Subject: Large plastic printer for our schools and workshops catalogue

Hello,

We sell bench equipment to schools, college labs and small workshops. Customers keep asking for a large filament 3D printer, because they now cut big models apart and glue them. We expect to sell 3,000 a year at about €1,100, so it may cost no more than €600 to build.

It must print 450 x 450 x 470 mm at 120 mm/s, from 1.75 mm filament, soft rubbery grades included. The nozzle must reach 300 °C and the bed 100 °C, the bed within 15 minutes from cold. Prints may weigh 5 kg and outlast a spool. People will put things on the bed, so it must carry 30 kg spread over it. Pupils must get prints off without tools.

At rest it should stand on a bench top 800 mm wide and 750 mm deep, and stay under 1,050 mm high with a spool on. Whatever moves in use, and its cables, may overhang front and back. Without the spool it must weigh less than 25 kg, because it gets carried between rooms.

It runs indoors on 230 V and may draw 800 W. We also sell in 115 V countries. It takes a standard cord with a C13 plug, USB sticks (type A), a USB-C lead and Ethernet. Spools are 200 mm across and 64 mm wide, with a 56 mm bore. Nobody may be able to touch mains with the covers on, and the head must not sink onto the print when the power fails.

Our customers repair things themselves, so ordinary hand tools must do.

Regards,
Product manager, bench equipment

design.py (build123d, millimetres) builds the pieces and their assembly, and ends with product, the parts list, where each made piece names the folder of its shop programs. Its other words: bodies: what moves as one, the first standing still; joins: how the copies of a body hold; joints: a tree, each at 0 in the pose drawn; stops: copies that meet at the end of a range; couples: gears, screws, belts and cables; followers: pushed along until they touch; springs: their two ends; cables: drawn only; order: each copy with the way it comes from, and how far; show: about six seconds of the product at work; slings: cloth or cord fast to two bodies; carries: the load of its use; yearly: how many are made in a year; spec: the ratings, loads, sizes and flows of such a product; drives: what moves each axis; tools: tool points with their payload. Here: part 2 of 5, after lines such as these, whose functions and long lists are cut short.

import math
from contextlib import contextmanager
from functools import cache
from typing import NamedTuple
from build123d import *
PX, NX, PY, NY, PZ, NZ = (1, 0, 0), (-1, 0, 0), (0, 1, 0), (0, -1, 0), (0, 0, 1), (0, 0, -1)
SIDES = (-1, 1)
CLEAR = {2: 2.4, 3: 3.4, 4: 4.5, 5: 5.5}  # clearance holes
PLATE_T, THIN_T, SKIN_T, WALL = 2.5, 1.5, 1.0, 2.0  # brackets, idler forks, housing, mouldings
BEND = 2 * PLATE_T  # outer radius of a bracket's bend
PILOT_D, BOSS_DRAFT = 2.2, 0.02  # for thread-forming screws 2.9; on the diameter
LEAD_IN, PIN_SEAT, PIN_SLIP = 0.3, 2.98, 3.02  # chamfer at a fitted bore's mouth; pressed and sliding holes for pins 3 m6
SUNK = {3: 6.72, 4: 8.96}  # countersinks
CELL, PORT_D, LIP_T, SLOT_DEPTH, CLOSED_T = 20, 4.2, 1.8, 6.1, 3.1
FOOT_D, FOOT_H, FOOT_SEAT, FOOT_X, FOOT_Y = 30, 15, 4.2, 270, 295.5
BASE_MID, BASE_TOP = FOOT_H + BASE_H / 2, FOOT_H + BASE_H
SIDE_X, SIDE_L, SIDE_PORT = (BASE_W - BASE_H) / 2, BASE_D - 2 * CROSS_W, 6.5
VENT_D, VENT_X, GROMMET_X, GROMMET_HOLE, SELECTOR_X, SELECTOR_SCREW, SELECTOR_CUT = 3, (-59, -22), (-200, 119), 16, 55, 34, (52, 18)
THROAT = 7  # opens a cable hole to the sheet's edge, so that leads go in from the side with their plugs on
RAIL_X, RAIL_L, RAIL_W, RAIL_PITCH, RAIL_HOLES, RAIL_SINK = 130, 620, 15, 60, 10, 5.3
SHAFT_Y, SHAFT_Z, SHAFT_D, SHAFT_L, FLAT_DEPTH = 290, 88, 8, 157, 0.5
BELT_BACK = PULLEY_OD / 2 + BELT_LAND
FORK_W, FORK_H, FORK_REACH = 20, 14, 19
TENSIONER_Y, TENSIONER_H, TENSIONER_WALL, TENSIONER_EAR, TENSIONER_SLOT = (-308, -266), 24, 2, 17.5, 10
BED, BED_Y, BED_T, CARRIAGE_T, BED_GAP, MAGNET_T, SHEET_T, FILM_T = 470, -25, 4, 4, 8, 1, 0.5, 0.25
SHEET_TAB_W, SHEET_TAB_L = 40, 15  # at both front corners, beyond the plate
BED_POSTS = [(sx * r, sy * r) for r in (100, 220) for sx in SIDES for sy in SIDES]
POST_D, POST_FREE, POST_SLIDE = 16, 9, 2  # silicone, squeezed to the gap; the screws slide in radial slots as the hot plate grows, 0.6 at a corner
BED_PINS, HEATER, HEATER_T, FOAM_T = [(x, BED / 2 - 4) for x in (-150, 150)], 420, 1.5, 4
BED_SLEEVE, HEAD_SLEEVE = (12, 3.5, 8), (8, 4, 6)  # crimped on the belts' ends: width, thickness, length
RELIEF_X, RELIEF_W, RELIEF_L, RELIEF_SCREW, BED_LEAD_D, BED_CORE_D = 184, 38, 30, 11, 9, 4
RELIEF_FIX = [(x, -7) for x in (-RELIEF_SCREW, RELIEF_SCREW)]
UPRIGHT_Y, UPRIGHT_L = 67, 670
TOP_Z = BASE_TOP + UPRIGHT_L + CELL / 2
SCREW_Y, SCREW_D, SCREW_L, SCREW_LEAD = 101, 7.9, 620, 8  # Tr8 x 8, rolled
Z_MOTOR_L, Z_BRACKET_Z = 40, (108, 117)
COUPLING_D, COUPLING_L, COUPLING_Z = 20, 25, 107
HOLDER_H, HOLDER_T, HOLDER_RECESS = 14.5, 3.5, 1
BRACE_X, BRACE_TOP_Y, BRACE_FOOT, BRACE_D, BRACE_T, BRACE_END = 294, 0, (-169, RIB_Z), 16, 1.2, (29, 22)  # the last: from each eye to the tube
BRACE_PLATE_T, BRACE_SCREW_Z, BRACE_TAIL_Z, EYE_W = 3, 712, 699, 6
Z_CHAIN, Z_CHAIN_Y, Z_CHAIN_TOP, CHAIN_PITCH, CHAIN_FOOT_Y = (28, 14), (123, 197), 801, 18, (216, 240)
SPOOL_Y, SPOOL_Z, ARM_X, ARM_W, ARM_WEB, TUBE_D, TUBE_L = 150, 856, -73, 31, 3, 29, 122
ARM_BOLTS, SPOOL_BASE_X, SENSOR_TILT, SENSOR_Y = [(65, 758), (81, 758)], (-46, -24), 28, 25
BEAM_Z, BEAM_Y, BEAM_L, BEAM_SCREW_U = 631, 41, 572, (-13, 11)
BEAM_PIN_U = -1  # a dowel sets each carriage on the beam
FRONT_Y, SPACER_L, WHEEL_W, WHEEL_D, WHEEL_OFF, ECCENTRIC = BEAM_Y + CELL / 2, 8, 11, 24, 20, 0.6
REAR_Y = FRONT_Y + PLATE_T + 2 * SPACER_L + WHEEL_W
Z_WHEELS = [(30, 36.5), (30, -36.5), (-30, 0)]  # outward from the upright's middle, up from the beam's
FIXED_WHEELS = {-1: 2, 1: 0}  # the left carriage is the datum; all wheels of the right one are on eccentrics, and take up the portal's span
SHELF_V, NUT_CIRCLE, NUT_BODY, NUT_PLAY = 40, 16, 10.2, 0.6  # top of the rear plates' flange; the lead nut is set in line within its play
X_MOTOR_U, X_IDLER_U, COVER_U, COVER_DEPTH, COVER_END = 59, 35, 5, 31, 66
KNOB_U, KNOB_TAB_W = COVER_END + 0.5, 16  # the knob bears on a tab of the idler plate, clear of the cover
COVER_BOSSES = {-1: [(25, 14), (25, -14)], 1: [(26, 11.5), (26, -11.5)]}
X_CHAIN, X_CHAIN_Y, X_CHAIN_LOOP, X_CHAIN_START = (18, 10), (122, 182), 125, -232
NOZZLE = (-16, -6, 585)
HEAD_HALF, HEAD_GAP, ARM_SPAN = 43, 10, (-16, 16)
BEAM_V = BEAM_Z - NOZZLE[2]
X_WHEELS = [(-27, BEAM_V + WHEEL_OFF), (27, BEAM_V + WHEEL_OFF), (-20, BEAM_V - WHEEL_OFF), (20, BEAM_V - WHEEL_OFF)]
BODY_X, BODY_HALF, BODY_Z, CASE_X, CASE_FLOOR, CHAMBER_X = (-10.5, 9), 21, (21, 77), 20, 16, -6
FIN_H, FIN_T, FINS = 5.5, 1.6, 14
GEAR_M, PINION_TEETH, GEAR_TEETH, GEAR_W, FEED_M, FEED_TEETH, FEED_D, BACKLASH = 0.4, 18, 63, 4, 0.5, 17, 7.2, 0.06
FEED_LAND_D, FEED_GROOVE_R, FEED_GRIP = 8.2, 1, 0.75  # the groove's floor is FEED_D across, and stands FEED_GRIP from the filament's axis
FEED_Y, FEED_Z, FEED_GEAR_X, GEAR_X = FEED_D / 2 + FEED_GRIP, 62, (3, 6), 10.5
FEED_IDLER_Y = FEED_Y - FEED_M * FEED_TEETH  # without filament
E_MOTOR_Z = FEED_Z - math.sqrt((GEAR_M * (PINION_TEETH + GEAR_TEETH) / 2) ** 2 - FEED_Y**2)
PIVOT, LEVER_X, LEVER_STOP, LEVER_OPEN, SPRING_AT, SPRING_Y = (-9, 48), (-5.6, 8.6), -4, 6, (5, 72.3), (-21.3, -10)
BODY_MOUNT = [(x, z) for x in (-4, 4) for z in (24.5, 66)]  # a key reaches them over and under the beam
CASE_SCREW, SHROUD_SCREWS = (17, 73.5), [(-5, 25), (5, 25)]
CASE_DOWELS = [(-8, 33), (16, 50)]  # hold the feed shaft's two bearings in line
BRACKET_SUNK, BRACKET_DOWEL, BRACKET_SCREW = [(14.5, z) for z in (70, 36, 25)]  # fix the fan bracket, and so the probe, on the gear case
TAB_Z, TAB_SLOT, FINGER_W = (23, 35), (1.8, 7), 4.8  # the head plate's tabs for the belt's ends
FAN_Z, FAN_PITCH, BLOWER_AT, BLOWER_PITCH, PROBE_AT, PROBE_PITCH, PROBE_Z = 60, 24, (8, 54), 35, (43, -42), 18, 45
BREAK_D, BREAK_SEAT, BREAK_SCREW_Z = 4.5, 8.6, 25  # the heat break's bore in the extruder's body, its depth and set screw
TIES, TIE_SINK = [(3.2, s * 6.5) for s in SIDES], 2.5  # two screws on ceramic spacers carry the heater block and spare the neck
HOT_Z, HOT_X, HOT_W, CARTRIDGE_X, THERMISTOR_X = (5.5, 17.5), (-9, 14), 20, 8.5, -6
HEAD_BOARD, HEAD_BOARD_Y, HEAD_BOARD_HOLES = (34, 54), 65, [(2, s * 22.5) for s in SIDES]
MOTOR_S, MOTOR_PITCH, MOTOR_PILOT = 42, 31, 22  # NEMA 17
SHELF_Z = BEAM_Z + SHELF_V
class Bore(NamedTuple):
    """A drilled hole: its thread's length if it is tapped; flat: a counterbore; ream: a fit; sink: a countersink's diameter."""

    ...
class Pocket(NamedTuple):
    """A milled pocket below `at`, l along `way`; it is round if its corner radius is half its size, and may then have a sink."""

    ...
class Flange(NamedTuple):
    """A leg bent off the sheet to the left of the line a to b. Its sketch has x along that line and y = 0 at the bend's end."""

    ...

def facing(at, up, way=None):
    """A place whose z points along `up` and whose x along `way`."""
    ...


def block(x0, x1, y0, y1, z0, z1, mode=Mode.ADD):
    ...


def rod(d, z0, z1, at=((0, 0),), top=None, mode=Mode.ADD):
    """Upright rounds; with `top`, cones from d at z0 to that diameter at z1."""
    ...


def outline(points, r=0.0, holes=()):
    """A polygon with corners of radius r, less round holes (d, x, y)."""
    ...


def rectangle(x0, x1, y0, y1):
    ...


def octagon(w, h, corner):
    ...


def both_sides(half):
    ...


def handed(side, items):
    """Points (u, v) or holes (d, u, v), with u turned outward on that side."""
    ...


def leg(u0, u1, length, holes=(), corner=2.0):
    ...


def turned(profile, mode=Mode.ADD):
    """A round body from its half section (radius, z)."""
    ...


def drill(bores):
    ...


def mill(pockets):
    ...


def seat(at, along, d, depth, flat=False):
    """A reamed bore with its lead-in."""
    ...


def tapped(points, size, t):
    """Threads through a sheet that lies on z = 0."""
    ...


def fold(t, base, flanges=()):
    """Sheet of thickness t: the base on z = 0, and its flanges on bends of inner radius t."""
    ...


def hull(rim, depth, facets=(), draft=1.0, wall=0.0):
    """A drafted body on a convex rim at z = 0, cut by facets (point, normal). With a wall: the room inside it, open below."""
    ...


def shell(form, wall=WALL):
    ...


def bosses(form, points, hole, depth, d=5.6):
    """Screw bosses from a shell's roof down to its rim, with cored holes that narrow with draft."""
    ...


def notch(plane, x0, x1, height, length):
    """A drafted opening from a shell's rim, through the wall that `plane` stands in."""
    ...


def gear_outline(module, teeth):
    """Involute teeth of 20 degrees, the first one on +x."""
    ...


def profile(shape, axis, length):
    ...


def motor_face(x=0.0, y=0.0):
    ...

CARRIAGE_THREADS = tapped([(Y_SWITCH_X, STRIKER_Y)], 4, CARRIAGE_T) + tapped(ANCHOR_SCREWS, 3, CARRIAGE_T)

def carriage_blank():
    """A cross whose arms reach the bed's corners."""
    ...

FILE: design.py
def make_bed_carriage():
    with BuildPart() as carriage:
        fold(*carriage_blank())
        drill(CARRIAGE_THREADS)
    return carriage.part


BED_HOLES = [Bore((x, y, BED_T), NZ, CLEAR[4], BED_T + 1, sink=SUNK[4]) for x, y in BED_POSTS] + tapped([*BED_PINS, *[(RELIEF_X + x, BED / 2 + y) for x, y in RELIEF_FIX]], 3, BED_T)


def bed_plate_blank():
    return BED_T, outline(rectangle(-BED / 2, BED / 2, -BED / 2, BED / 2), 5), []


def make_bed_plate():
    with BuildPart() as plate:
        fold(*bed_plate_blank())
        drill(BED_HOLES)
    return plate.part


SHEET_R = 5


def sheet_corners(rear, inset=0.0):
    """A finger lifts the sheet by the tab at either front corner."""
    half, tip = BED / 2 - 1 - inset, inset - BED / 2 - SHEET_TAB_L
    root = half + 2 * inset - SHEET_TAB_W
    return both_sides([(root + tip + half, -half), (root, tip), (half, tip), (half, rear)])


def print_sheet_blank():
    """Two notches in its rear edge find the pins."""
    with BuildSketch() as shape:
        add(outline(sheet_corners(BED_PINS[0][1] + 1), SHEET_R))
        with Locations(*[(x, y + 2) for x, y in BED_PINS]):
            SlotCenterToCenter(4, 6, rotation=90, mode=Mode.SUBTRACT)
    return SHEET_T, shape.sketch, []


def make_print_sheet():
    with BuildPart() as sheet:
        fold(*print_sheet_blank())
    return sheet.part


FILM_CORNERS = sheet_corners(BED_PINS[0][1] - 3.5, 0.5)


def make_print_film():
    """Matt polycarbonate, bonded to the sheet: it grips the first layer while hot, and lets go when the sheet is flexed."""
    with BuildPart() as film:
        extrude(outline(FILM_CORNERS, SHEET_R), amount=FILM_T)
    return film.part


PAD_R, POST_ROOM = 5, POST_D + 3


def under_bed():
    return outline(rectangle(-HEATER / 2, HEATER / 2, -HEATER / 2, HEATER / 2), PAD_R, [(POST_ROOM, *p) for p in BED_POSTS[:4]])


def make_insulation():
    """Melamine foam, which bears 200 C."""
    with BuildPart() as foam:
        extrude(under_bed(), amount=FOAM_T)
    return foam.part


RELIEF_UNDER, RELIEF_GRIP = (BED - HEATER) / 2 - 0.5, 1  # it covers the cores up to the heater, and squeezes the two thick ones in their sleeve
RELIEF_BASE = dict(rim=[(x, y + (RELIEF_L - RELIEF_UNDER) / 2) for x, y in octagon(RELIEF_W, RELIEF_L + RELIEF_UNDER, 5)], depth=7.5, draft=2)
RELIEF_CAP = dict(rim=[(x, y + RELIEF_L / 2 + 0.25) for x, y in octagon(RELIEF_W, RELIEF_L - 0.5, 5)], depth=13, draft=2,
                  facets=[((0, RELIEF_L - 7, 13), (0, 1, 1)), ((0, 10, 13), (0, -2, 3))])  # the hot end passes over the front slope
RELIEF_JOIN = [(s * RELIEF_SCREW, 15) for s in SIDES]


def lead_notch(y):
    with Locations(facing((0, y, 0), PY)):
        Cylinder((BED_LEAD_D - RELIEF_GRIP) / 2, 8, mode=Mode.SUBTRACT)


def make_relief_base():
    with BuildPart() as base:
        shell(RELIEF_BASE)
        bosses(RELIEF_BASE, RELIEF_FIX + RELIEF_JOIN, 3.2, RELIEF_BASE["depth"])
        lead_notch(RELIEF_L)
        notch(Plane.XZ.offset(RELIEF_UNDER), -7, 7, BED_CORE_D + 0.5, 6)
    return base.part


def relief_cap_outside():
    """With a small recess at the top of each side."""
    with BuildPart(mode=Mode.PRIVATE) as body:
        add(hull(**RELIEF_CAP))
        for s in SIDES:
            block(s * (RELIEF_W / 2 - 1.2), s * RELIEF_W / 2, 13, 20, RELIEF_CAP["depth"] - 2, RELIEF_CAP["depth"], Mode.SUBTRACT)
    return body.part


def make_relief_cap():
    with BuildPart() as cap:
        add(relief_cap_outside())
        add(hull(**RELIEF_CAP, wall=WALL), mode=Mode.SUBTRACT)
        bosses(RELIEF_CAP, RELIEF_JOIN, PILOT_D, 11)
        lead_notch(RELIEF_L)
    return cap.part


# ---------------------------------------------------------------- portal

def z_bracket_blank():
    half, root, top = MOTOR_S / 2, UPRIGHT_Y + CELL / 2 + BEND - SCREW_Y, BASE_TOP + Z_MOTOR_L + BEND
    base = outline([(-half, root), (half, root), (half, half - 3), (half - 3, half), (3 - half, half), (-half, half - 3)], holes=motor_face())
    return PLATE_T, base, [Flange((10, root), (-10, root), 90, leg(-10, 10, 23, [(CLEAR[4], 0, z - top) for z in Z_BRACKET_Z]))]


def make_z_bracket():
    with BuildPart() as bracket:
        fold(*z_bracket_blank())
    return bracket.part


COUPLING = [(COUPLING_D / 2 - 0.5, 0), (COUPLING_D / 2, 0.5), (COUPLING_D / 2, COUPLING_L - 0.5), (COUPLING_D / 2 - 0.5, COUPLING_L)]
COUPLING_BORES = (5, 8, COUPLING_L / 2)  # motor shaft, lead screw, the step between them
COUPLING_SCREWS = [(PX, 4, 2.5 - FLAT_DEPTH), (PY, 9, 2.5), (PX, 16, SCREW_D / 2), (PY, 21, SCREW_D / 2)]  # side, height, radius at the tip
COUPLING_HOLES = [Bore((way[0] * COUPLING_D / 2, way[1] * COUPLING_D / 2, z), (-way[0], -way[1], 0), 4, 11.2, 10) for way, z, _ in COUPLING_SCREWS]


def make_coupling():
    with BuildPart() as coupling:
        small, large, step = COUPLING_BORES
        turned([(small / 2, LEAD_IN), (small / 2 + LEAD_IN, 0), *COUPLING, (large / 2 + LEAD_IN, COUPLING_L), (large / 2, COUPLING_L - LEAD_IN), (large / 2, step), (small / 2, step)])
        drill(COUPLING_HOLES)
    return coupling.part


HOLDER = dict(rim=both_sides([(18, UPRIGHT_Y - 9 - SCREW_Y), (18, 2), (8.5, 11.5)]), depth=HOLDER_H)
HOLDER_SCREW, KEEPER_SCREW = (0, UPRIGHT_Y - SCREW_Y), (0, -11.3)  # into the top bar; for the washer that keeps the bearing in


def holder_outside():
    with BuildPart(mode=Mode.PRIVATE) as body:
        add(hull(**HOLDER))
        rod(8.4, HOLDER_H - HOLDER_RECESS, HOLDER_H, [HOLDER_SCREW], top=8.8, mode=Mode.SUBTRACT)
    return body.part


def make_screw_holder():
    with BuildPart() as holder:
        roof = HOLDER_H - HOLDER_T
        add(holder_outside())
        add(hull(**{**HOLDER, "depth": roof + WALL}, wall=WALL), mode=Mode.SUBTRACT)
        rod(20, 0, roof, top=20.4)
        rod(5.8, 0, roof, [KEEPER_SCREW], top=6.1)
        turned([(0, 0), (8.15, 0), (8.1, 5), (7, 5), (6.85, roof), (0, roof)], Mode.SUBTRACT)  # bearing 688 floats 0.2, so that it steadies the lead screw and doesn't fight its nut
        rod(PILOT_D + 0.2, 0, roof, [KEEPER_SCREW], top=PILOT_D, mode=Mode.SUBTRACT)
        notch(Plane.YZ, -60, UPRIGHT_Y + CELL / 2 + 0.2 - SCREW_Y, roof, 40)
        rod(CLEAR[5], 0, HOLDER_H, [HOLDER_SCREW], mode=Mode.SUBTRACT)  # wide, to set it over the lead screw
    return holder.part


def brace_plate_blank():
    """About the top bar's end: x toward the rear, y up."""
    nose, tail = BRACE_TOP_Y - UPRIGHT_Y, BRACE_TAIL_Z - TOP_Z
    points = [(nose - 9, -10), (-8, -10), (-8, tail), (10, tail), (10, -6), (36, 0), (36, 10), (nose - 9, 10)]
    return BRACE_PLATE_T, outline(points, 4, [(CLEAR[5], nose, 0), (CLEAR[5], 0, 0), (CLEAR[4], 0, BRACE_SCREW_Z - TOP_Z)]), []


def make_brace_plate():
    with BuildPart() as plate:
        fold(*brace_plate_blank())
    return plate.part


ARM_HUB, ARM_RIB, ARM_BAYS = 17.5, 1.6, 6
ARM_FOOT = [(y - SPOOL_Y, z - SPOOL_Z) for y, z in [(57, 770), (57, TOP_Z + CELL / 2 + 0.3), (90, TOP_Z + CELL / 2 + 0.3)]]
ARM_NECK = [(13, -10), (-13, 11)]
ARM_HOOK_T = 3


def arm_hook():
    """It reaches down behind the top bar, and forward under it."""
    (front, top), rear, low = ARM_FOOT[1], UPRIGHT_Y + CELL / 2 + 0.3 - SPOOL_Y, TOP_Z - CELL / 2 - 0.3 - SPOOL_Z
    return [rectangle(rear, rear + ARM_HOOK_T, low - ARM_HOOK_T, top + 0.5), rectangle(front, rear + ARM_HOOK_T, low - ARM_HOOK_T, low)]


def arm_pockets():
    """The truss: two rows of triangles between the arm's flanks, and a bay in the foot."""
    front, _, rear = [Vector(p) for p in ARM_FOOT]
    rear_top, front_top = [Vector(p) for p in ARM_NECK]
    spot = lambda along, across: (front + (front_top - front) * along) * (1 - across) + (rear + (rear_top - rear) * along) * across
    cells, first, last = [], 0.14, 0.865
    for k in range(ARM_BAYS):
        a, b = [first + (last - first) * n / ARM_BAYS for n in (k, k + 1)]
        for edge in (0.03, 0.97):
            cells += [[spot(a, edge), spot(b, edge), spot(a, 0.5)], [spot(b, edge), spot(b, 0.5), spot(a, 0.5)]]
    cells += [[spot(last, edge), spot(last, middle), spot(0.95, edge)] for edge, middle in ((0.03, 0.33), (0.97, 0.67))]
    cells.append([front + Vector(1, 0), Vector(ARM_FOOT[1]) + Vector(1, 1), rear + Vector(-0.5, 1), spot(first, 0.97), spot(first, 0.03)])
    return [[(p.X, p.Y) for p in cell] for cell in cells]


def make_spool_arm():
    """About the tubes' axis: x toward the rear, y up."""
    bolts = [(y - SPOOL_Y, z - SPOOL_Z) for y, z in ARM_BOLTS]
    with BuildPart() as arm:
        for rim in (ARM_FOOT + ARM_NECK, *arm_hook()):
            add(hull(rim, ARM_W / 2, draft=0.6))
        rod(2 * ARM_HUB, 0, ARM_W / 2, top=2 * ARM_HUB - 0.3)
        pockets = [Pos(0, 0, ARM_WEB / 2) * hull(cell, ARM_W, draft=-0.6, wall=ARM_RIB / 2 + 0.1).moved(Pos(0, 0, 1)) for cell in arm_pockets()]
        add(pockets, mode=Mode.SUBTRACT)
        rod(8.6, 0, ARM_W / 2, bolts, top=8.3)
        rod(CLEAR[4], 0, ARM_W / 2, bolts, top=CLEAR[4] + 0.3, mode=Mode.SUBTRACT)
        rod(TUBE_D + 0.5, ARM_WEB / 2, ARM_W / 2, top=TUBE_D + 0.8, mode=Mode.SUBTRACT)
        rod(CLEAR[5], 0, ARM_W, mode=Mode.SUBTRACT)
        mirror(about=Plane.XY)
    return arm.part


TUBE_TAPER, TUBE_LIP = 1.1, 3
TUBE_OUTSIDE = [(TUBE_D / 2 + TUBE_TAPER + 2.2, 0), (TUBE_D / 2 + TUBE_TAPER + 2.2, TUBE_LIP), (TUBE_D / 2 + TUBE_TAPER, TUBE_LIP), (TUBE_D / 2, TUBE_L)]


def make_spool_tube():
    with BuildPart() as tube:
        inner = TUBE_D / 2 - 2.5
        turned([(inner + TUBE_TAPER, 0), *TUBE_OUTSIDE, (CLEAR[5] / 2, TUBE_L), (CLEAR[5] / 2, TUBE_L - 3), (inner, TUBE_L - 3)])
    return tube.part


SENSOR, SENSOR_SCREWS = (32, 42, 16), [(-10, 6), (10, 36)]
SPOOL_BASE_LEFT = ARM_X + ARM_W / 2 + BEND


def spool_base_blank():
    left, right, front, rear = SPOOL_BASE_LEFT, NOZZLE[0] + SENSOR[0] / 2 + 2, UPRIGHT_Y - CELL / 2, 90
    base = outline([(left, front), (right - SENSOR[0] - 4, front), (right - SENSOR[0] - 4, SENSOR_Y), (right, SENSOR_Y), (right, front + CELL), (left + 12, rear), (left, rear)], holes=[(CLEAR[4], x, UPRIGHT_Y) for x in SPOOL_BASE_X])
    cheek = Flange((left, front), (left, rear), 90, leg(front, rear, 16, [(CLEAR[4], y, z - TOP_Z - CELL / 2 - BEND) for y, z in ARM_BOLTS], 4))
    tab = Flange((right, SENSOR_Y), (right - SENSOR[0] - 4, SENSOR_Y), 90 + SENSOR_TILT, leg(-right, SENSOR[0] + 4 - right, SENSOR[1], [(CLEAR[3], -NOZZLE[0] - x, y) for x, y in SENSOR_SCREWS]))
    return PLATE_T, base, [cheek, tab]


def make_spool_base():
    with BuildPart() as base:
        fold(*spool_base_blank())
    return base.part


# ---------------------------------------------------------------- beam

def wheel_holes(wheels, along, fixed=2):
    """The first wheels are fixed. An eccentric's hole lies `along` the profile from its bolt, so that it can both tighten and slacken."""
    return [(5.1, *p) for p in wheels[:fixed]] + [(7.2, x + ECCENTRIC * along[0], y + ECCENTRIC * along[1]) for x, y in wheels[fixed:]]


def knob_tab():
    """It takes the belt's pull from the knob; the tensioner's stud drops into its slot."""
    root, stud = KNOB_U - BEND, FORK_W / 2 + PLATE_T - BEND
    with BuildSketch() as tab:
        add(leg(-KNOB_TAB_W / 2, KNOB_TAB_W / 2, stud + 7))
        with Locations((0, stud + 5)):
            SlotCenterToCenter(10, 4.4, rotation=90, mode=Mode.SUBTRACT)
    return Flange((root, KNOB_TAB_W / 2), (root, -KNOB_TAB_W / 2), 90, tab.sketch)

def front_plate_blank(side):
    end, high = (X_MOTOR_U + MOTOR_S / 2, MOTOR_S / 2 + 0.5) if side < 0 else (COVER_END, 19)
    ear = [(5, high)] if side < 0 else [(41, high), (41, 47), (13, 47)]
    half = [(end, high), *ear, (-8, 10), (-40, 10)]
    holes = wheel_holes(Z_WHEELS, PY, FIXED_WHEELS[side]) + [(3.1, BEAM_PIN_U, 0)] + [(CLEAR[4], u, 0) for u in BEAM_SCREW_U] + [(CLEAR[3], *p) for p in COVER_BOSSES[side]] + (motor_face(X_MOTOR_U) if side < 0 else [])
    with BuildSketch() as shape:
        add(outline(handed(side, half + [(u, -v) for u, v in half[::-1]]), 4))
        if side < 0:
            with Locations((-Z_WHEELS[0][0], 0)):
                SlotCenterToCenter(2 * Z_WHEELS[0][1], 22, rotation=90)  # round ears for the outer wheels
        else:
            with Locations((X_IDLER_U + 2, 0)):
                SlotCenterToCenter(TENSIONER_SLOT, 4.2, mode=Mode.SUBTRACT)
            add(outline(rectangle(KNOB_U - BEND, KNOB_U, -KNOB_TAB_W / 2 - PLATE_T, KNOB_TAB_W / 2 + PLATE_T)), mode=Mode.SUBTRACT)  # frees the tab
        for d, u, v in handed(side, holes):
            with Locations((u, v)):
                Circle(d / 2, mode=Mode.SUBTRACT)
    return PLATE_T, shape.sketch, [knob_tab()] if side > 0 else []


def make_motor_plate():
    with BuildPart() as plate:
        fold(*front_plate_blank(-1))
    return plate.part


def make_idler_plate():
    with BuildPart() as plate:
        fold(*front_plate_blank(1))
    return plate.part


SHELF_START = REAR_Y + BEND  # where the rear plates' flange leaves its bend
SHELF_HOLE, SHELF_HOLE_Y = 14, Z_CHAIN_Y[0] - 2.5  # for the cables
Z_CHAIN_SCREWS = [(s * 8, Z_CHAIN_Y[0] + 14) for s in SIDES]  # u, y
X_CHAIN_SCREWS = [(-SIDE_X - X_CHAIN_START - x, X_CHAIN_Y[1]) for x in (6, 16)]


def rear_plate_blank(side):
    """x as the beam's, y up, z toward the front; the flange carries the nut, and on the left both chains."""
    top, nut = SHELF_V - BEND, SCREW_Y - SHELF_START
    points = [(-20, top), (-20, top - 3), (-40, 7), (-40, -7), (22, -47), (37, -47), (41, -43), (41, -28), (34, -23), (34, 23), (41, 28), (41, 43), (37, 47), (24, 47), (21, 44), (21, top)]
    shelf = [(-20, 0), (16, 0), (16, 24), (12, 28), (-16, 28), (-20, 24)]
    holes = [(NUT_BODY + 2 * NUT_PLAY, 0, nut)]
    if side < 0:
        shelf = [(-20, 0), (16, 0), (16, 58), (-27, 84), (-27, 104), (-56, 104), (-56, 80), (-20, 46)]
        holes += [(SHELF_HOLE, 0, SHELF_HOLE_Y - SHELF_START)] + [(CLEAR[3], u, y - SHELF_START) for u, y in Z_CHAIN_SCREWS + X_CHAIN_SCREWS]
    with BuildSketch() as flange:
        add(outline(handed(side, shelf), holes=handed(side, holes)))
        with Locations((0, nut)):
            SlotCenterToCenter(NUT_CIRCLE, 3 + 2 * NUT_PLAY, mode=Mode.SUBTRACT)
        if side < 0:
            with Locations((-CELL / 2, SHELF_HOLE_Y - SHELF_START)):
                Rectangle(CELL, THROAT, mode=Mode.SUBTRACT)
    a, b = sorted(side * u for u in (-20, 16))
    access = [(8.5, u, 0) for u in BEAM_SCREW_U] + [(6.5, *p) for p in COVER_BOSSES[side]]  # for the driver
    return PLATE_T, outline(handed(side, points), holes=handed(side, wheel_holes(Z_WHEELS, PY, FIXED_WHEELS[side]) + access)), [Flange((a, top), (b, top), -90, flange.sketch)]


def make_chain_plate():
    with BuildPart() as plate:
        fold(*rear_plate_blank(-1))
    return plate.part


def make_nut_plate():
    with BuildPart() as plate:
        fold(*rear_plate_blank(1))
    return plate.part


WHEEL_SEAT, WHEEL_BORE, WHEEL_LEAD = 15.94, 13.6, 0.5  # for two bearings 625, of the rib between them, and the seats' chamfer
TYRE = [(WHEEL_BORE / 2, 0.5), (WHEEL_SEAT / 2, 0.5), (WHEEL_SEAT / 2, 5.1 - WHEEL_LEAD), (WHEEL_SEAT / 2 + WHEEL_LEAD, 5.1), (WHEEL_D / 2 - 2.5, 5.1), (WHEEL_D / 2, 2.6)]  # half of it; the eccentrics press its flanks 0.1 into the profile's V


def make_wheel():
    with BuildPart() as wheel:
        turned([*TYRE, *[(r, -z) for r, z in TYRE[::-1]]])
    return wheel.part


MOTOR_COVER = dict(rim=handed(-1, [(COVER_U, 11), (17, 22), (61, 22), (82, 0), (27, -55), (18, -55), (COVER_U, -12)]), depth=COVER_DEPTH,
                   facets=[((0, -22, COVER_DEPTH), (0, -21, 33)), ((0, 19, COVER_DEPTH), (0, 1, 1))])
IDLER_COVER = dict(rim=[(COVER_U, 11), (13, 19), (57, 19), (COVER_END, 11), (COVER_END, -11), (57, -19), (13, -19), (COVER_U, -11)], depth=COVER_DEPTH,
                   facets=[((13, 16, COVER_DEPTH), (0.12, 1, 1.2)), ((COVER_U + 3, 0, COVER_DEPTH), (-1, 0, 1))])


def make_motor_cover():
    with BuildPart() as cover:
        shell(MOTOR_COVER)
        bosses(MOTOR_COVER, handed(-1, COVER_BOSSES[-1]), PILOT_D, 23, 5)
        notch(Plane.YZ.offset(-COVER_U), -10.4, 10.4, COVER_DEPTH - WALL, 10)  # the beam and the home switch
    return cover.part


def make_idler_cover():
    with BuildPart() as cover:
        shell(IDLER_COVER)
        bosses(IDLER_COVER, COVER_BOSSES[1], PILOT_D, 23, 5)
        notch(Plane.YZ.offset(COVER_U), -10.3, 10.3, CELL + 0.4, 10)  # the beam
        notch(Plane.YZ.offset(COVER_END), -KNOB_TAB_W / 2 - 0.3, KNOB_TAB_W / 2 + 0.3, FORK_W / 2 + 7.3, 8)  # the knob's tab
    return cover.part


# ---------------------------------------------------------------- head

HEAD_PLATE_Y = BODY_HALF + HEAD_GAP  # its front face
ARM_TOP, ARM_START = SHELF_Z - NOZZLE[2], HEAD_PLATE_Y + BEND
HEAD_CHAIN_SCREWS = [(ARM_SPAN[0] + x, X_CHAIN_Y[0] - NOZZLE[1]) for x in (6, 16)]
HEAD_BOARD_SCREWS = [(x, HEAD_BOARD_Y + y) for x, y in HEAD_BOARD_HOLES]
TAB_X, TAB_SLOT_Z = HEAD_HALF - HEAD_SLEEVE[2], TAB_Z[0] + 5  # a belt tab's outer face, and its slot


def belt_tab(side):
    """Its finger stands in the beam's lower slot. The belt's end comes over the finger and goes back through the tab's slot; a sleeve is crimped on it outside."""
    (low, high), centre, tip = TAB_Z, BEAM_Y - NOZZLE[1] - ARM_START, BEAM_V - BELT_BACK
    finger = [(high, centre - FINGER_W / 2), (tip, centre - FINGER_W / 2), (tip, centre + FINGER_W / 2), (high, centre + FINGER_W / 2)]
    with BuildSketch() as tab:
        add(outline(handed(-side, [(low, 0), (high, 0), *finger, (high, centre + 7), (low, centre + 7)])))
        with Locations((-side * TAB_SLOT_Z, centre)):
            RectangleRounded(*TAB_SLOT, 0.5, mode=Mode.SUBTRACT)
    return Flange(*[(side * (TAB_X - BEND), z) for z in TAB_Z[::-side]], -90, tab.sketch)


def head_plate_blank():
    top, (left, right), root, (low, high) = ARM_TOP - BEND, ARM_SPAN, TAB_X - BEND, TAB_Z
    half = [(28, 17), (root, low), (root, high), (root - 1.5, high), (root - 1.5, high + 3), (HEAD_HALF, high + 3), (HEAD_HALF, 54), (33, 75), (20, 75)]
    points = [*half, (right, top - 3), (right, top), (left, top), (left, top - 3), *[(-x, y) for x, y in half[::-1]]]
    arm = leg(left, right, HEAD_CHAIN_SCREWS[0][1] + 7 - ARM_START, [(CLEAR[3], x, y - ARM_START) for x, y in HEAD_CHAIN_SCREWS + HEAD_BOARD_SCREWS])
    return PLATE_T, outline(points, holes=wheel_holes(X_WHEELS, PX) + [(CLEAR[3], *p) for p in BODY_MOUNT]), [*map(belt_tab, SIDES), Flange((left, top), (right, top), -90, arm)]


def make_head_plate():
    with BuildPart() as plate:
        fold(*head_plate_blank())
    return plate.part


def body_section():
    """Across y: the sketch's x is up. The fins stand on the fan's side."""
    pitch = (BODY_Z[1] - BODY_Z[0] - FIN_T) / (FINS - 1)
    roots = [BODY_Z[0] + k * pitch for k in range(FINS)]
    comb = [p for z in roots for p in ((z, BODY_X[0]), (z, BODY_X[0] - FIN_H), (z + FIN_T, BODY_X[0] - FIN_H), (z + FIN_T, BODY_X[0]))][1:-1]
    return outline([*comb, (BODY_Z[1], BODY_X[1]), (BODY_Z[0], BODY_X[1])], 0.5)


FIN_X = BODY_X[0] - FIN_H
CHAMBER, FEED_SEAT, FEED_BEARING_W, FEED_FLANGE = BODY_X[1] - CHAMBER_X, 6.99, 3, (8.1, 0.8)  # bearings F683, which stop on their flanges
LEVER_PIN_SEAT, DOWEL_SEAT, BRACKET_DOWEL_SEAT, UNREAMED = 3.5, 4, 5.6, 0.5  # the pins stop at these depths, where the reaming ends
WHEEL_ROOM, NIP_GAP, FUNNEL_D = FEED_LAND_D + 0.6, 3.6, 4  # the filament's guides end this far over and under the nip; the lower one has a funnel of 60 degrees
GUIDE_SEAT, FILAMENT_BORE = 4.5, 2  # the funnel is cut through the inlet guide's seat
MOTOR_BOLTS = [(s * MOTOR_PITCH / 2, E_MOTOR_Z - MOTOR_PITCH / 2) for s in SIDES]
MOTOR_SCREW = (-MOTOR_PITCH / 2, E_MOTOR_Z + MOTOR_PITCH / 2)
FAN_SCREWS = [(FAN_PITCH / 2, FAN_Z + s * FAN_PITCH / 2) for s in SIDES]


def feed_seat(x, along, depth):
    d, t = FEED_FLANGE
    return [Bore((x, FEED_Y, FEED_Z), along, d + 0.2, t, flat=True), seat((x + along[0] * t, FEED_Y, FEED_Z), along, FEED_SEAT, depth - t, True)]


BODY_POCKETS = [Pocket((BODY_X[1], LEVER_STOP - 11, 61), PX, PY, 22, 44, 3.2, CHAMBER), Pocket((BODY_X[1], -3, FEED_Z), PX, PY, 26, 11, 3.2, BODY_X[1] - FEED_GEAR_X[0] + 0.4)]  # lever, feed gears
BODY_POCKETS += [Pocket((BODY_X[1], 0, FEED_Z), PX, PY, 14, 2 * NIP_GAP, 3.2, CHAMBER)] + [Pocket((BODY_X[1], y, FEED_Z), PX, PY, WHEEL_ROOM, WHEEL_ROOM, WHEEL_ROOM / 2, CHAMBER) for y in (FEED_Y, FEED_IDLER_Y)]
BODY_HOLES = feed_seat(CHAMBER_X, NX, 3.6) + [seat((CHAMBER_X, *PIVOT), NX, PIN_SEAT, LEVER_PIN_SEAT + UNREAMED, True)] + [seat((BODY_X[1], *p), NX, PIN_SEAT, DOWEL_SEAT + UNREAMED) for p in CASE_DOWELS]
BODY_HOLES += [seat((0, 0, BODY_Z[1]), NZ, GUIDE_SEAT, BODY_Z[1] - FEED_Z - NIP_GAP + 0.8)]
BODY_HOLES += [Bore((FIN_X, y, z), PX, 6, FIN_H, flat=True) for y, z in (*MOTOR_BOLTS, CASE_SCREW)]
BODY_HOLES += [b for y, z in FAN_SCREWS for b in (Bore((FIN_X, y, z), PX, CLEAR[3], FIN_H, flat=True), Bore((BODY_X[0], y, z), PX, 3, 9, 7))]
BODY_HOLES += [Bore((FIN_X, 0, BREAK_SCREW_Z), PX, CLEAR[3], FIN_H, flat=True), Bore((BODY_X[0], 0, BREAK_SCREW_Z), PX, 3, 11, 9.8)]
BODY_JIG_HOLES = [Bore((x, BODY_HALF, z), NY, 3, 8.5, 6.5) for x, z in BODY_MOUNT] + [Bore((x, -BODY_HALF, z), PY, 3, 9.5, 7.5) for x, z in SHROUD_SCREWS]
BODY_JIG_HOLES += [Bore((BODY_X[0], y, z), PX, CLEAR[3], 20.5) for y, z in (*MOTOR_BOLTS, CASE_SCREW)]
BODY_JIG_HOLES += [Bore((SPRING_AT[0], LEVER_STOP, SPRING_AT[1]), PY, 3, 11.5, 9.5), seat((0, 0, BODY_Z[0]), PZ, BREAK_D, BREAK_SEAT)] + [Bore((*p, BODY_Z[0]), PZ, 2, 5.5, 4.2) for p in TIES]
FUNNEL_Z = FEED_Z - NIP_GAP
GUIDE_DEPTH = (FUNNEL_Z - BODY_Z[0] - BREAK_SEAT) / 2 + 0.1  # the filament's way is drilled from both ends
BODY_JIG_HOLES += [Bore((0, 0, FUNNEL_Z), NZ, FILAMENT_BORE, GUIDE_DEPTH), Bore((0, 0, BODY_Z[0] + BREAK_SEAT), PZ, FILAMENT_BORE, GUIDE_DEPTH)]


def make_extruder_body():
    with BuildPart() as body:
        profile(body_section(), "Y", 2 * BODY_HALF)
        mill(BODY_POCKETS)
        drill(BODY_HOLES + BODY_JIG_HOLES)
        rod(FILAMENT_BORE, FUNNEL_Z - (FUNNEL_D - FILAMENT_BORE) / 2 / math.tan(math.radians(30)), FUNNEL_Z, top=FUNNEL_D, mode=Mode.SUBTRACT)
    return body.part


GUIDE_R, GUIDE_Z, GUIDE_MOUTH = GUIDE_SEAT / 2 + 0.01, (FEED_Z + NIP_GAP + 0.2, BODY_Z[1] + 1.5), 4
INLET_GUIDE = [(GUIDE_R - LEAD_IN, GUIDE_Z[0]), (GUIDE_R, GUIDE_Z[0] + 2 * LEAD_IN), (GUIDE_R, BODY_Z[1]), (3, BODY_Z[1]), (3, GUIDE_Z[1])]


def make_inlet_guide():
    with BuildPart() as guide:
        turned([(FILAMENT_BORE / 2, GUIDE_Z[0]), *INLET_GUIDE, (GUIDE_MOUTH / 2, GUIDE_Z[1]), (FILAMENT_BORE / 2, GUIDE_Z[1] - (GUIDE_MOUTH - FILAMENT_BORE) / 2)])
    return guide.part


GEAR_ROOM = GEAR_M * (GEAR_TEETH + 2) + 1.2
CASE_POCKETS = [Pocket((BODY_X[1], FEED_Y, FEED_Z), NX, PY, GEAR_ROOM, GEAR_ROOM, GEAR_ROOM / 2, CASE_FLOOR - BODY_X[1]), Pocket((CASE_X, 0, E_MOTOR_Z), PX, PY, MOTOR_PILOT + 0.1, MOTOR_PILOT + 0.1, MOTOR_PILOT / 2 + 0.05, 2.2)]
CASE_HOLES = feed_seat(CASE_FLOOR, PX, 5.5) + [Bore((BODY_X[1], *PIVOT), PX, 3.1, 6.5, sink=3.7)] + [seat((BODY_X[1], *p), PX, PIN_SLIP, DOWEL_SEAT + 1) for p in CASE_DOWELS]
CASE_HOLES += [Bore((BODY_X[1], *MOTOR_SCREW), PX, 6, 7, flat=True), Bore((CASE_X, 0, E_MOTOR_Z), NX, 9, 12, flat=True)]
CASE_JIG_HOLES = [Bore((BODY_X[1], y, z), PX, CLEAR[3], 12) for y, z in (*MOTOR_BOLTS, MOTOR_SCREW)] + [Bore((BODY_X[1], *CASE_SCREW), PX, 3, 13.5, 12.2)]
CASE_JIG_HOLES += [Bore((x, -BODY_HALF, z), PY, 3, 9, 7) for x, z in (BRACKET_SUNK, BRACKET_SCREW)] + [seat((BRACKET_DOWEL[0], -BODY_HALF, BRACKET_DOWEL[1]), PY, PIN_SEAT, BRACKET_DOWEL_SEAT + UNREAMED)]


def make_gear_case():
    with BuildPart() as case:
        block(BODY_X[1], CASE_X, -BODY_HALF, BODY_HALF, *BODY_Z)
        mill(CASE_POCKETS)
        drill(CASE_HOLES + CASE_JIG_HOLES)
    return case.part


def lever_outline():
    """Across x. A pad bears on the body when no filament is in; the heel under the pivot meets it when the lever is open."""
    turn, drop = math.radians(LEVER_OPEN), 7
    heel = PIVOT[0] + (LEVER_STOP - PIVOT[0] - drop * math.sin(turn)) / math.cos(turn)
    points = [(heel, PIVOT[1] - drop), (-5.2, 52), (-5.2, 57.5), (-1.2, 59.5), (-1.2, 64.5), (-5.2, 66.5), (-5.2, 70), (LEVER_STOP, 73), (LEVER_STOP, 77), (-6, 83), (-24, 92), (-26, 88.5), (SPRING_Y[1], 80),
              (SPRING_Y[1], 69), (-13.5, 66), (-13.5, PIVOT[1] - drop)]
    with BuildSketch() as shape:
        add(outline(points))
        fillet(shape.vertices().filter_by(lambda v: v.Y > 42), 1.6)
    return shape.sketch


LEVER_W = LEVER_X[1] - LEVER_X[0]
LEVER_HOLES = [Bore((*PIVOT, 0), PZ, 3.1, LEVER_W + 1, sink=3.7), seat((FEED_IDLER_Y, FEED_Z, LEVER_W), NZ, PIN_SEAT, LEVER_W + 2)]
LEVER_SIDE_HOLES = [Bore((LEVER_STOP, SPRING_AT[1], SPRING_AT[0] - LEVER_X[0]), NX, 3.8, 7)]
LEVER_POCKETS = [Pocket((-1.2, FEED_Z, LEVER_W / 2), PX, PY, 14, 9.4, 1.6, 8.3)]  # between the cheeks


def make_lever():
    with BuildPart() as lever:
        extrude(lever_outline(), amount=LEVER_W)
        mill(LEVER_POCKETS)
        drill(LEVER_HOLES + LEVER_SIDE_HOLES)
    return lever.part


FEED_TIP = FEED_M * (FEED_TEETH + 2) / 2
FEED_NECK, END_PLAY = FEED_GEAR_X[0] - 1.1, 0.1  # where the relief before the teeth begins; the shaft's play between its bearings
FEED_LAND = [(FEED_LAND_D / 2, -3), (FEED_LAND_D / 2, FEED_NECK), (FEED_D / 2, FEED_NECK), (FEED_D / 2, FEED_GEAR_X[0]), (FEED_TIP, FEED_GEAR_X[0]), (FEED_TIP, FEED_GEAR_X[1])]
FEED_HOBBED = (FEED_LAND[0][1], FEED_GEAR_X[1])
FEED_SHAFT = [(1.2, CHAMBER_X - 2.8), (1.5, CHAMBER_X - 2.5), (1.5, CHAMBER_X), (2.1, CHAMBER_X), (2.1, -3), *FEED_LAND, (3.2, FEED_GEAR_X[1]), (3.2, GEAR_X), (2.51, GEAR_X), (2.51, GEAR_X + GEAR_W), (2.1, GEAR_X + GEAR_W + 0.5),
              (2.1, CASE_FLOOR - END_PLAY), (1.5, CASE_FLOOR - END_PLAY), (1.5, CASE_FLOOR + 2.5), (1.2, CASE_FLOOR + 2.8)]


def cut_teeth(module, teeth, z0, z1):
    with BuildSketch() as gaps:
        Circle(module * (teeth + 4) / 2)
        add(gear_outline(module, teeth), mode=Mode.SUBTRACT)
    extrude(Plane.XY.offset(z0) * gaps.sketch, amount=z1 - z0, mode=Mode.SUBTRACT)


def feed_wheel(profile):
    """Its round groove centres the filament. The hob runs on through the land, so the groove's flanks bite with teeth, and its floor is knurled."""
    turned(profile)
    Torus(FEED_D / 2 + FEED_GROOVE_R, FEED_GROOVE_R, mode=Mode.SUBTRACT)
    cut_teeth(FEED_M, FEED_TEETH, *FEED_HOBBED)


def make_feed_shaft():
    with BuildPart() as shaft:
        feed_wheel([(0, FEED_SHAFT[0][1]), *FEED_SHAFT, (0, FEED_SHAFT[-1][1])])
    return shaft.part


IDLER_BORE, CAGE_L = 5.01, 7  # needle cage K3 x 5 x 7


def make_feed_idler():
    with BuildPart() as wheel:
        r, start = IDLER_BORE / 2, FEED_LAND[0][1]
        feed_wheel([(r, start + LEAD_IN), (r + LEAD_IN, start), *FEED_LAND, (r, FEED_GEAR_X[1])])
    return wheel.part


GEAR_BORE, E_SHAFT_D, PINION_BORE, PINION_W = 5, 4, 3.985, 5


def spur_gear(teeth, width, bore):
    """It is pressed on with its upper face first."""
    with BuildPart() as gear:
        extrude(gear_outline(GEAR_M, teeth), amount=width)
        drill([seat((0, 0, width), NZ, bore, width + 1)])
    return gear.part


def make_large_gear():
    return spur_gear(GEAR_TEETH, GEAR_W, GEAR_BORE)


def make_pinion():
    return spur_gear(PINION_TEETH, PINION_W, PINION_BORE)


HOT_MID = sum(HOT_Z) / 2
BREAK_NECK, BREAK_BORE, BREAK_FUNNEL, BREAK_SHANK, BREAK_TOP = 1.5, 2, 3.5, (BREAK_D - 0.03) / 2, BODY_Z[0] + BREAK_SEAT - 0.6
FUNNEL_DEPTH = (BREAK_FUNNEL - BREAK_BORE) / 2 / math.tan(math.radians(59))
HEAT_BREAK = [(2.3, HOT_MID), (3, HOT_MID + 0.7), (3, HOT_Z[1]), (BREAK_NECK, HOT_Z[1]), (BREAK_NECK, BODY_Z[0] - 1), (BREAK_SHANK, BODY_Z[0] - 1), (BREAK_SHANK, BREAK_TOP - 0.3), (BREAK_SHANK - 0.3, BREAK_TOP)]


def make_heat_break():
    with BuildPart() as tube:
        turned([(BREAK_BORE / 2, HOT_MID), *HEAT_BREAK, (BREAK_FUNNEL / 2, BREAK_TOP), (BREAK_BORE / 2, BREAK_TOP - FUNNEL_DEPTH)])
    return tube.part


HOT_HOLES = [Bore((CARTRIDGE_X, HOT_W / 2, HOT_MID), NY, 6, HOT_W + 2, ream=True), Bore((THERMISTOR_X, HOT_W / 2, HOT_MID), NY, 3, HOT_W + 1), Bore((0, 0, HOT_Z[1]), NZ, 6, 16, 14.2)]
HOT_HOLES += [Bore((CARTRIDGE_X, 0, HOT_Z[0]), PZ, 3, 6, 4.5), Bore((THERMISTOR_X, 0, HOT_Z[0]), PZ, 3, 7.3, 6.4)]
HOT_HOLES += [Bore((*p, HOT_Z[1]), NZ, CLEAR[2], HOT_Z[1] - HOT_Z[0]) for p in TIES]
TIE_SEATS = [Bore((*p, HOT_Z[0]), PZ, 4.2, TIE_SINK, flat=True) for p in TIES]


def make_heater_block():
    with BuildPart() as heater_block:
        block(*HOT_X, -HOT_W / 2, HOT_W / 2, *HOT_Z)
        drill(HOT_HOLES + TIE_SEATS)
    return heater_block.part


SOCK_T, SOCK_LIP = 1.5, 1  # two lips hook over the block's top
SOCK = dict(rim=rectangle(HOT_X[0] - SOCK_T - 0.05, HOT_X[1] + SOCK_T + 0.05, -HOT_W / 2 - SOCK_T - 0.05, HOT_W / 2 + SOCK_T + 0.05), depth=HOT_Z[1] - HOT_Z[0] + SOCK_T + SOCK_LIP)


def make_sock():
    with BuildPart() as sock:
        shell(SOCK, SOCK_T)
        for s, x in zip(SIDES, HOT_X):
            block(x + s * 0.2, x - s * 0.7, -7, 7, 0, SOCK_LIP)
        rod(8, 0, SOCK["depth"], mode=Mode.SUBTRACT)
        notch(Plane.XZ.offset(HOT_W / 2), THERMISTOR_X - 2, CARTRIDGE_X + 3.5, 9.5 + SOCK_LIP, 5)  # the leads
    return sock.part


BLOWER_SCREWS = [(BLOWER_AT[0] + s * BLOWER_PITCH / 2, BLOWER_AT[1] + BLOWER_PITCH / 2) for s in SIDES]
FAN_BRACKET_HOLES = tapped(BLOWER_SCREWS, 2, PLATE_T) + [Bore((*BRACKET_SUNK, PLATE_T), NZ, CLEAR[3], PLATE_T + 1, sink=SUNK[3]), seat((*BRACKET_DOWEL, 0), PZ, PIN_SLIP, PLATE_T + 1)]


def fan_bracket_blank():
    """On the extruder's front, y up. Its apron closes the scoop's back, a gap clears the lever's screw, and its tab carries the probe."""
    x, root = PROBE_AT[0], PROBE_Z - PLATE_T
    apron = [(-14, 36), (-19, 36), (-26, 24), (-28, 11), (29, 11), (31, BODY_Z[0])]
    gap = [(SPRING_AT[0] + u, z) for u, z in both_sides([(3.5, 75), (3.5, 68.5)])]
    base = outline([*apron, (x + 6, 36), (x + 6, root), (x - 6, root), (31, root), (31, 75), *gap, (-14, 75)], holes=[(CLEAR[3], *p) for p in (*SHROUD_SCREWS, BRACKET_SCREW)])
    holes = [(CLEAR[3], x, -PROBE_AT[1] + s * PROBE_PITCH / 2 - BODY_HALF - BEND) for s in SIDES]
    return PLATE_T, base, [Flange((x - 6, root), (x + 6, root), 90, leg(x - 6, x + 6, 30, holes))]


def make_fan_bracket():
    with BuildPart() as bracket:
        fold(*fan_bracket_blank())
        drill(FAN_BRACKET_HOLES)
    return bracket.part


SHROUD = [dict(rim=rectangle(-15, 31, 30, 77), depth=25, facets=[((0, 73, 25), (0, 1, 1))]),  # over the blower
          dict(rim=rectangle(-16, 35, 33, 43), depth=28, draft=2, facets=[((0, 36, 28), (0, -1, 1))]),  # the band under it
          dict(rim=[(-29, 4), (28, 4), (32, 36), (-19, 36), (-26, 24)], depth=22, draft=2, facets=[((0, 4, 13), (0, -1, 1.6)), ((-14, 0, 22), (-1, 0, 1.1))]),  # the scoop toward the nozzle
          dict(rim=rectangle(9, 25, 10, 40), depth=25, facets=[((0, 24, 25), (0, -1, 1.6))] + [((17 + s * 4, 0, 25), (s, 0, 1.3)) for s in SIDES])]  # the rib down its front
SCOOP_Z = 32


def make_fan_shroud():
    with BuildPart() as shroud:
        for form in SHROUD:
            add(hull(**form))
        for form in SHROUD:
            add(hull(**form, wall=1.6), mode=Mode.SUBTRACT)
        with BuildPart(mode=Mode.PRIVATE) as bulkhead:  # between the blower's intake and the scoop
            extrude(Plane.YZ * outline([(SCOOP_Z + u, v) for u, v in both_sides([(0.5, 0), (0.8, 26)])]), amount=40, both=True)
            add(hull(**SHROUD[0], wall=0.5) + hull(**SHROUD[2], wall=0.5), mode=Mode.INTERSECT)
            notch(Plane.XZ.offset(-SCOOP_Z), BLOWER_AT[0] - 19, BLOWER_AT[0] + 7, 18.5, 4)
        add(bulkhead.part)
        notch(Plane.XZ.offset(-4), -20, 20, 7, 6)  # the air leaves downward, and passes under the hot end to the print
        bosses(SHROUD[2], SHROUD_SCREWS, 3.2, SHROUD[2]["depth"], 6)
        rod(9, 20, 26, [BLOWER_AT], mode=Mode.SUBTRACT)
        for x in (-15, 31):  # the blower breathes through both sides
            extrude(Plane.YZ.offset(x) * outline([(46, -1), (72, -1), (62, 22), (48, 22)]), amount=3, both=True, mode=Mode.SUBTRACT)
    return shroud.part


FAN_COVER = dict(rim=octagon(41, 44, 2), depth=11.5)
FAN_COVER_Z, FAN_LEAD_Z, FAN_GRILLE = 55, 66, ((3, 5.5), (7, 9.5), (11, 13.5))


def make_fan_cover():
    """x toward the front, y up."""
    with BuildPart() as cover:
        shell(FAN_COVER, 1.5)
        with BuildSketch(Plane.XY.offset(FAN_COVER["depth"])):
            with Locations((0, FAN_Z - FAN_COVER_Z)):
                for inner, outer in FAN_GRILLE[::-1]:
                    Circle(outer)
                    Circle(inner, mode=Mode.SUBTRACT)
                for turn in (0, 90):
                    Rectangle(30, 1.6, rotation=turn, mode=Mode.SUBTRACT)
            with Locations(*[(-y, z - FAN_COVER_Z) for y, z in FAN_SCREWS]):
                Circle(1.6)
        extrude(amount=-1.5, mode=Mode.SUBTRACT)
        notch(Plane.YZ.offset(-20), FAN_LEAD_Z - FAN_COVER_Z - 2, FAN_LEAD_Z - FAN_COVER_Z + 2, 7, 5)  # the fan's lead
    return cover.part


SPRING_D, SPRING_WIRE, SPRING_FREE, SPRING_COILS = 5.4, 0.9, 13.7, 6  # 35 N with filament in, which is 60 N between the feed wheels


def make_lever_spring():
    with BuildPart() as spring:
        rod(SPRING_D, 0, SPRING_Y[1] - SPRING_Y[0])
        rod(SPRING_D - 2 * SPRING_WIRE, 0, SPRING_Y[1] - SPRING_Y[0], mode=Mode.SUBTRACT)
    return spring.part


# ---------------------------------------------------------------- bought parts

SCREW_HEADS = {  # head diameter, head height, key
    "ISO4762": {2: (3.8, 2, 1.5), 3: (5.5, 3, 2.5), 4: (7, 4, 3), 5: (8.5, 5, 4)},
    "ISO7380": {3: (5.7, 1.65, 2), 4: (7.6, 2.2, 2.5), 5: (9.5, 2.75, 3)},
    "ISO10642": {3: (SUNK[3], 1.86, 2), 4: (SUNK[4], 2.48, 2.5)},
    "ISO4026": {3: (3, 0, 1.5), 4: (4, 0, 2)},
    "TAPPING": {2.9: (5.5, 2.4, 2)},
}


def make_screw(norm, d, length):
    across, high, key = SCREW_HEADS[norm][d]
    r, lead = across / 2, 0.12 * d
    head = {"ISO4762": [(d / 2, 0), (r, 0), (r, 0.9 * high), (0.9 * r, high)], "ISO7380": [(d / 2, 0), (r, 0), (r, 0.15 * high), (0.85 * r, 0.55 * high), (0.4 * r, high)],
            "ISO10642": [(d / 2, -high), (r, 0)], "ISO4026": [(d / 2, 0)], "TAPPING": [(d / 2, 0), (r, 0), (r, 0.58 * high), (0.65 * r, high)]}[norm]
    tip = [(0.3, -length), (d / 2, 0.8 * d - length)] if norm == "TAPPING" else [(d / 2 - lead, -length), (d / 2, lead - length)]
    with BuildPart() as screw:
        turned([(0, -length), *tip, *head, (0, head[-1][1])])
        with BuildSketch(Plane.XY.offset(head[-1][1])):
            RegularPolygon(key / 2, 6, major_radius=False)
        extrude(amount=-0.55 * (high or min(d, length * 0.8)), mode=Mode.SUBTRACT)
    return screw.part


def make_ring(outer, bore, length, z0=0.0):
    with BuildPart() as ring:
        rod(outer, z0, z0 + length)
        if bore:
            rod(bore, z0, z0 + length, mode=Mode.SUBTRACT)
    return ring.part


def make_flanged_ring():
    (d, t), bore = FEED_FLANGE, 2.2
    with BuildPart() as ring:
        turned([(bore, 0), (d / 2, 0), (d / 2, t), (3.5, t), (3.5, FEED_BEARING_W), (bore, FEED_BEARING_W)])
    return ring.part


def make_pin(length):
    with BuildPart() as pin:
        turned([(0, 0), (1.2, 0), (1.5, 0.3), (1.5, length - 0.3), (1.2, length), (0, length)])
    return pin.part


def make_nut(d, flats, high, collar=0.0):
    with BuildPart() as nut:
        with BuildSketch():
            RegularPolygon(flats / 2, 6, major_radius=False)
        extrude(amount=high)
        if collar:
            rod(flats - 0.5, high, high + collar, top=flats - 1.6)
        rod(d, 0, high + collar, mode=Mode.SUBTRACT)
    return nut.part


def make_clinch_nut():
    with BuildPart() as nut:
        turned([(2, -0.9), (2.7, -0.9), (2.7, 0), (3.95, 0), (3.95, 2), (2, 2)])
    return nut.part

def make_slot_nut():
    """The profile's face is z = 0, its slot runs along x."""
    with BuildPart() as nut:
        extrude(Plane.YZ * outline(both_sides([(3.8, -4.9), (5, -3.7), (5, -LIP_T), (2.9, -LIP_T), (2.9, -0.3)])), amount=2.9, both=True)
        rod(4, -5, 0, mode=Mode.SUBTRACT)
    return nut.part


def make_eccentric():
    with BuildPart() as spacer:
        with BuildSketch():
            with Locations((ECCENTRIC, 0)):
                RegularPolygon(5, 6, major_radius=False)
        extrude(amount=SPACER_L - 2)
        rod(8, 0, SPACER_L)
        rod(7.1, 0.2 - PLATE_T, 0, [(ECCENTRIC, 0)])
        rod(5.1, -PLATE_T, SPACER_L, mode=Mode.SUBTRACT)
    return spacer.part


def make_striker():
    with BuildPart() as post:
        with BuildSketch():
            RegularPolygon(3.5, 6, major_radius=False)
        extrude(amount=20)
        rod(4, -CARRIAGE_T, 0)
    return post.part


def make_foot():
    with BuildPart() as foot:
        turned([(2.65, 0), (FOOT_D / 2, 0), (FOOT_D / 2 - 2.5, -FOOT_H), (5.5, -FOOT_H), (5.5, -FOOT_SEAT), (2.65, -FOOT_SEAT)])
    return foot.part


GROMMET_BORE = 12


def slit():
    """It opens round leads that have their plugs on."""
    block(0, 12, -0.1, 0.1, -6, 2, Mode.SUBTRACT)


def make_grommet():
    with BuildPart() as grommet:
        turned([(GROMMET_BORE / 2, 1.5), (10, 1.5), (10, 0), (GROMMET_HOLE / 2, 0), (GROMMET_HOLE / 2, -SKIN_T), (10, -SKIN_T), (10, -SKIN_T - 1.5), (GROMMET_BORE / 2, -SKIN_T - 1.5)])
        slit()
    return grommet.part


def make_bush(hole, length, split=False):
    """A cable bush whose barb snaps out behind the wall; its flange's back is z = 0."""
    r = hole / 2
    with BuildPart() as bush:
        turned([(r - 1, 1), (r + 1, 1), (r + 1, 0), (r - 0.05, 0), (r - 0.05, -length), (r + 0.4, -length), (r - 0.3, -length - 1.5), (r - 1, -length - 1.5)])
        if split:
            slit()
    return bush.part


CABLE_GLAND_D = 16  # entry thread, major diameter
CABLE_GLAND_TL = 8  # length of the entry thread, from the hexagon
CABLE_GLAND_RING = 1  # sealing ring under the hexagon, squeezed
CABLE_GLAND_S = 19  # spanner size of body and dome nut
CABLE_GLAND_H = 23  # height above the panel, tightened
CABLE_GLAND_HEX = 5.5  # top of the body's hexagon above the panel
CABLE_GLAND_NECK = 16.1  # neck inside the dome nut
CABLE_GLAND_SEAL = 13.2  # outside of the seal
CABLE_GLAND_CMAX = 10  # thickest cable
CABLE_GLAND_NS = 22  # spanner size of the locknut
CABLE_GLAND_NT = 5  # thickness of the locknut
CABLE_GLAND_PANEL = 2  # panel between sealing ring and locknut, as drawn


def cable_gland_helper(s, z, h):
    with BuildPart() as hexagon:
        with Locations((0, 0, z)):
            Cylinder(0.578 * s, h, align=(Align.CENTER, Align.CENTER, Align.MIN))
        chamfer(hexagon.faces().sort_by(Axis.Z)[-1].edges(), 0.05 * s)
        with BuildSketch(Plane.XY.offset(z)):
            RegularPolygon(s / 2, 6, major_radius=False)
        extrude(amount=h, mode=Mode.INTERSECT)
    return hexagon.part


def make_cable_gland_body():
    r, top, end = CABLE_GLAND_D / 2, 0.66 * CABLE_GLAND_H, CABLE_GLAND_RING - CABLE_GLAND_TL
    with BuildPart() as body:
        add(cable_gland_helper(CABLE_GLAND_S, CABLE_GLAND_RING, CABLE_GLAND_HEX - CABLE_GLAND_RING))
        with BuildSketch(Plane.XZ):  # entry thread below, neck for the dome nut above
            Polygon((0, end), (r - 0.7, end), (r, end + 0.7), (r, CABLE_GLAND_RING + 0.5), (CABLE_GLAND_NECK / 2, CABLE_GLAND_RING + 0.5), (CABLE_GLAND_NECK / 2, top), (0, top), align=None)
        revolve(axis=Axis.Z)
        with BuildSketch(Plane.XZ):  # cable bore, and the pocket of the seal
            Polygon((0, -CABLE_GLAND_TL - 1), (CABLE_GLAND_CMAX / 2 + 0.4, -CABLE_GLAND_TL - 1), (CABLE_GLAND_CMAX / 2 + 0.4, CABLE_GLAND_HEX), (CABLE_GLAND_SEAL / 2, CABLE_GLAND_HEX), (CABLE_GLAND_SEAL / 2, top + 1), (0, top + 1), align=None)
        revolve(axis=Axis.Z, mode=Mode.SUBTRACT)
    return body.part


def make_cable_gland_seal():
    with BuildPart() as seal:
        with BuildSketch(Plane.XZ):
            Polygon((CABLE_GLAND_CMAX / 2, CABLE_GLAND_HEX), (CABLE_GLAND_SEAL / 2 - 0.05, CABLE_GLAND_HEX), (CABLE_GLAND_SEAL / 2 - 0.05, 0.7 * CABLE_GLAND_H), (CABLE_GLAND_CMAX / 2 + 0.6, 0.93 * CABLE_GLAND_H), (CABLE_GLAND_CMAX / 2, 0.93 * CABLE_GLAND_H), align=None)
        revolve(axis=Axis.Z)
        with BuildSketch():  # the sealing ring under the hexagon
            Circle(CABLE_GLAND_S / 2)
            Circle(CABLE_GLAND_D / 2 + 0.1, mode=Mode.SUBTRACT)
        extrude(amount=CABLE_GLAND_RING)
    return seal.part


def make_cable_gland_dome_nut():
    low, mouth = CABLE_GLAND_HEX + 1, CABLE_GLAND_CMAX / 2 + 0.7
    with BuildPart() as nut:
        add(cable_gland_helper(CABLE_GLAND_S, low, 0.64 * CABLE_GLAND_H - low))
        with BuildSketch(Plane.XZ):  # the rounded dome
            with BuildLine():
                Polyline((0, low), (0.48 * CABLE_GLAND_S, low), (0.48 * CABLE_GLAND_S, 0.7 * CABLE_GLAND_H))
                RadiusArc((0.48 * CABLE_GLAND_S, 0.7 * CABLE_GLAND_H), (mouth + 0.5, CABLE_GLAND_H), -0.42 * CABLE_GLAND_S)
                Polyline((mouth + 0.5, CABLE_GLAND_H), (0, CABLE_GLAND_H), (0, low))
            make_face()
        revolve(axis=Axis.Z)
        with BuildSketch(Plane.XZ):  # thread, then the cone that squeezes the seal
            Polygon((0, low - 1), (CABLE_GLAND_NECK / 2 + 0.05, low - 1), (CABLE_GLAND_NECK / 2 + 0.05, 0.67 * CABLE_GLAND_H), (CABLE_GLAND_SEAL / 2, 0.7 * CABLE_GLAND_H + 0.1), (mouth, 0.93 * CABLE_GLAND_H), (mouth, CABLE_GLAND_H + 1), (0, CABLE_GLAND_H + 1), align=None)
        revolve(axis=Axis.Z, mode=Mode.SUBTRACT)
    return nut.part


def make_cable_gland_locknut():
    with BuildPart() as nut:
        add(cable_gland_helper(CABLE_GLAND_NS, CABLE_GLAND_PANEL, CABLE_GLAND_NT), rotation=(180, 0, 0))
        Cylinder(CABLE_GLAND_D / 2 + 0.05, 4 * CABLE_GLAND_H, mode=Mode.SUBTRACT)
    return nut.part


def rail_section(play):
    w, n = RAIL_W / 2 + play, 5.5 + play
    return Plane.XZ * outline(both_sides([(w, -play), (w, 6.75), (n, 8.7), (n, 10.2), (w, 12), (w, 14.25 + play), (w - 0.75, RAIL_W + play)]))
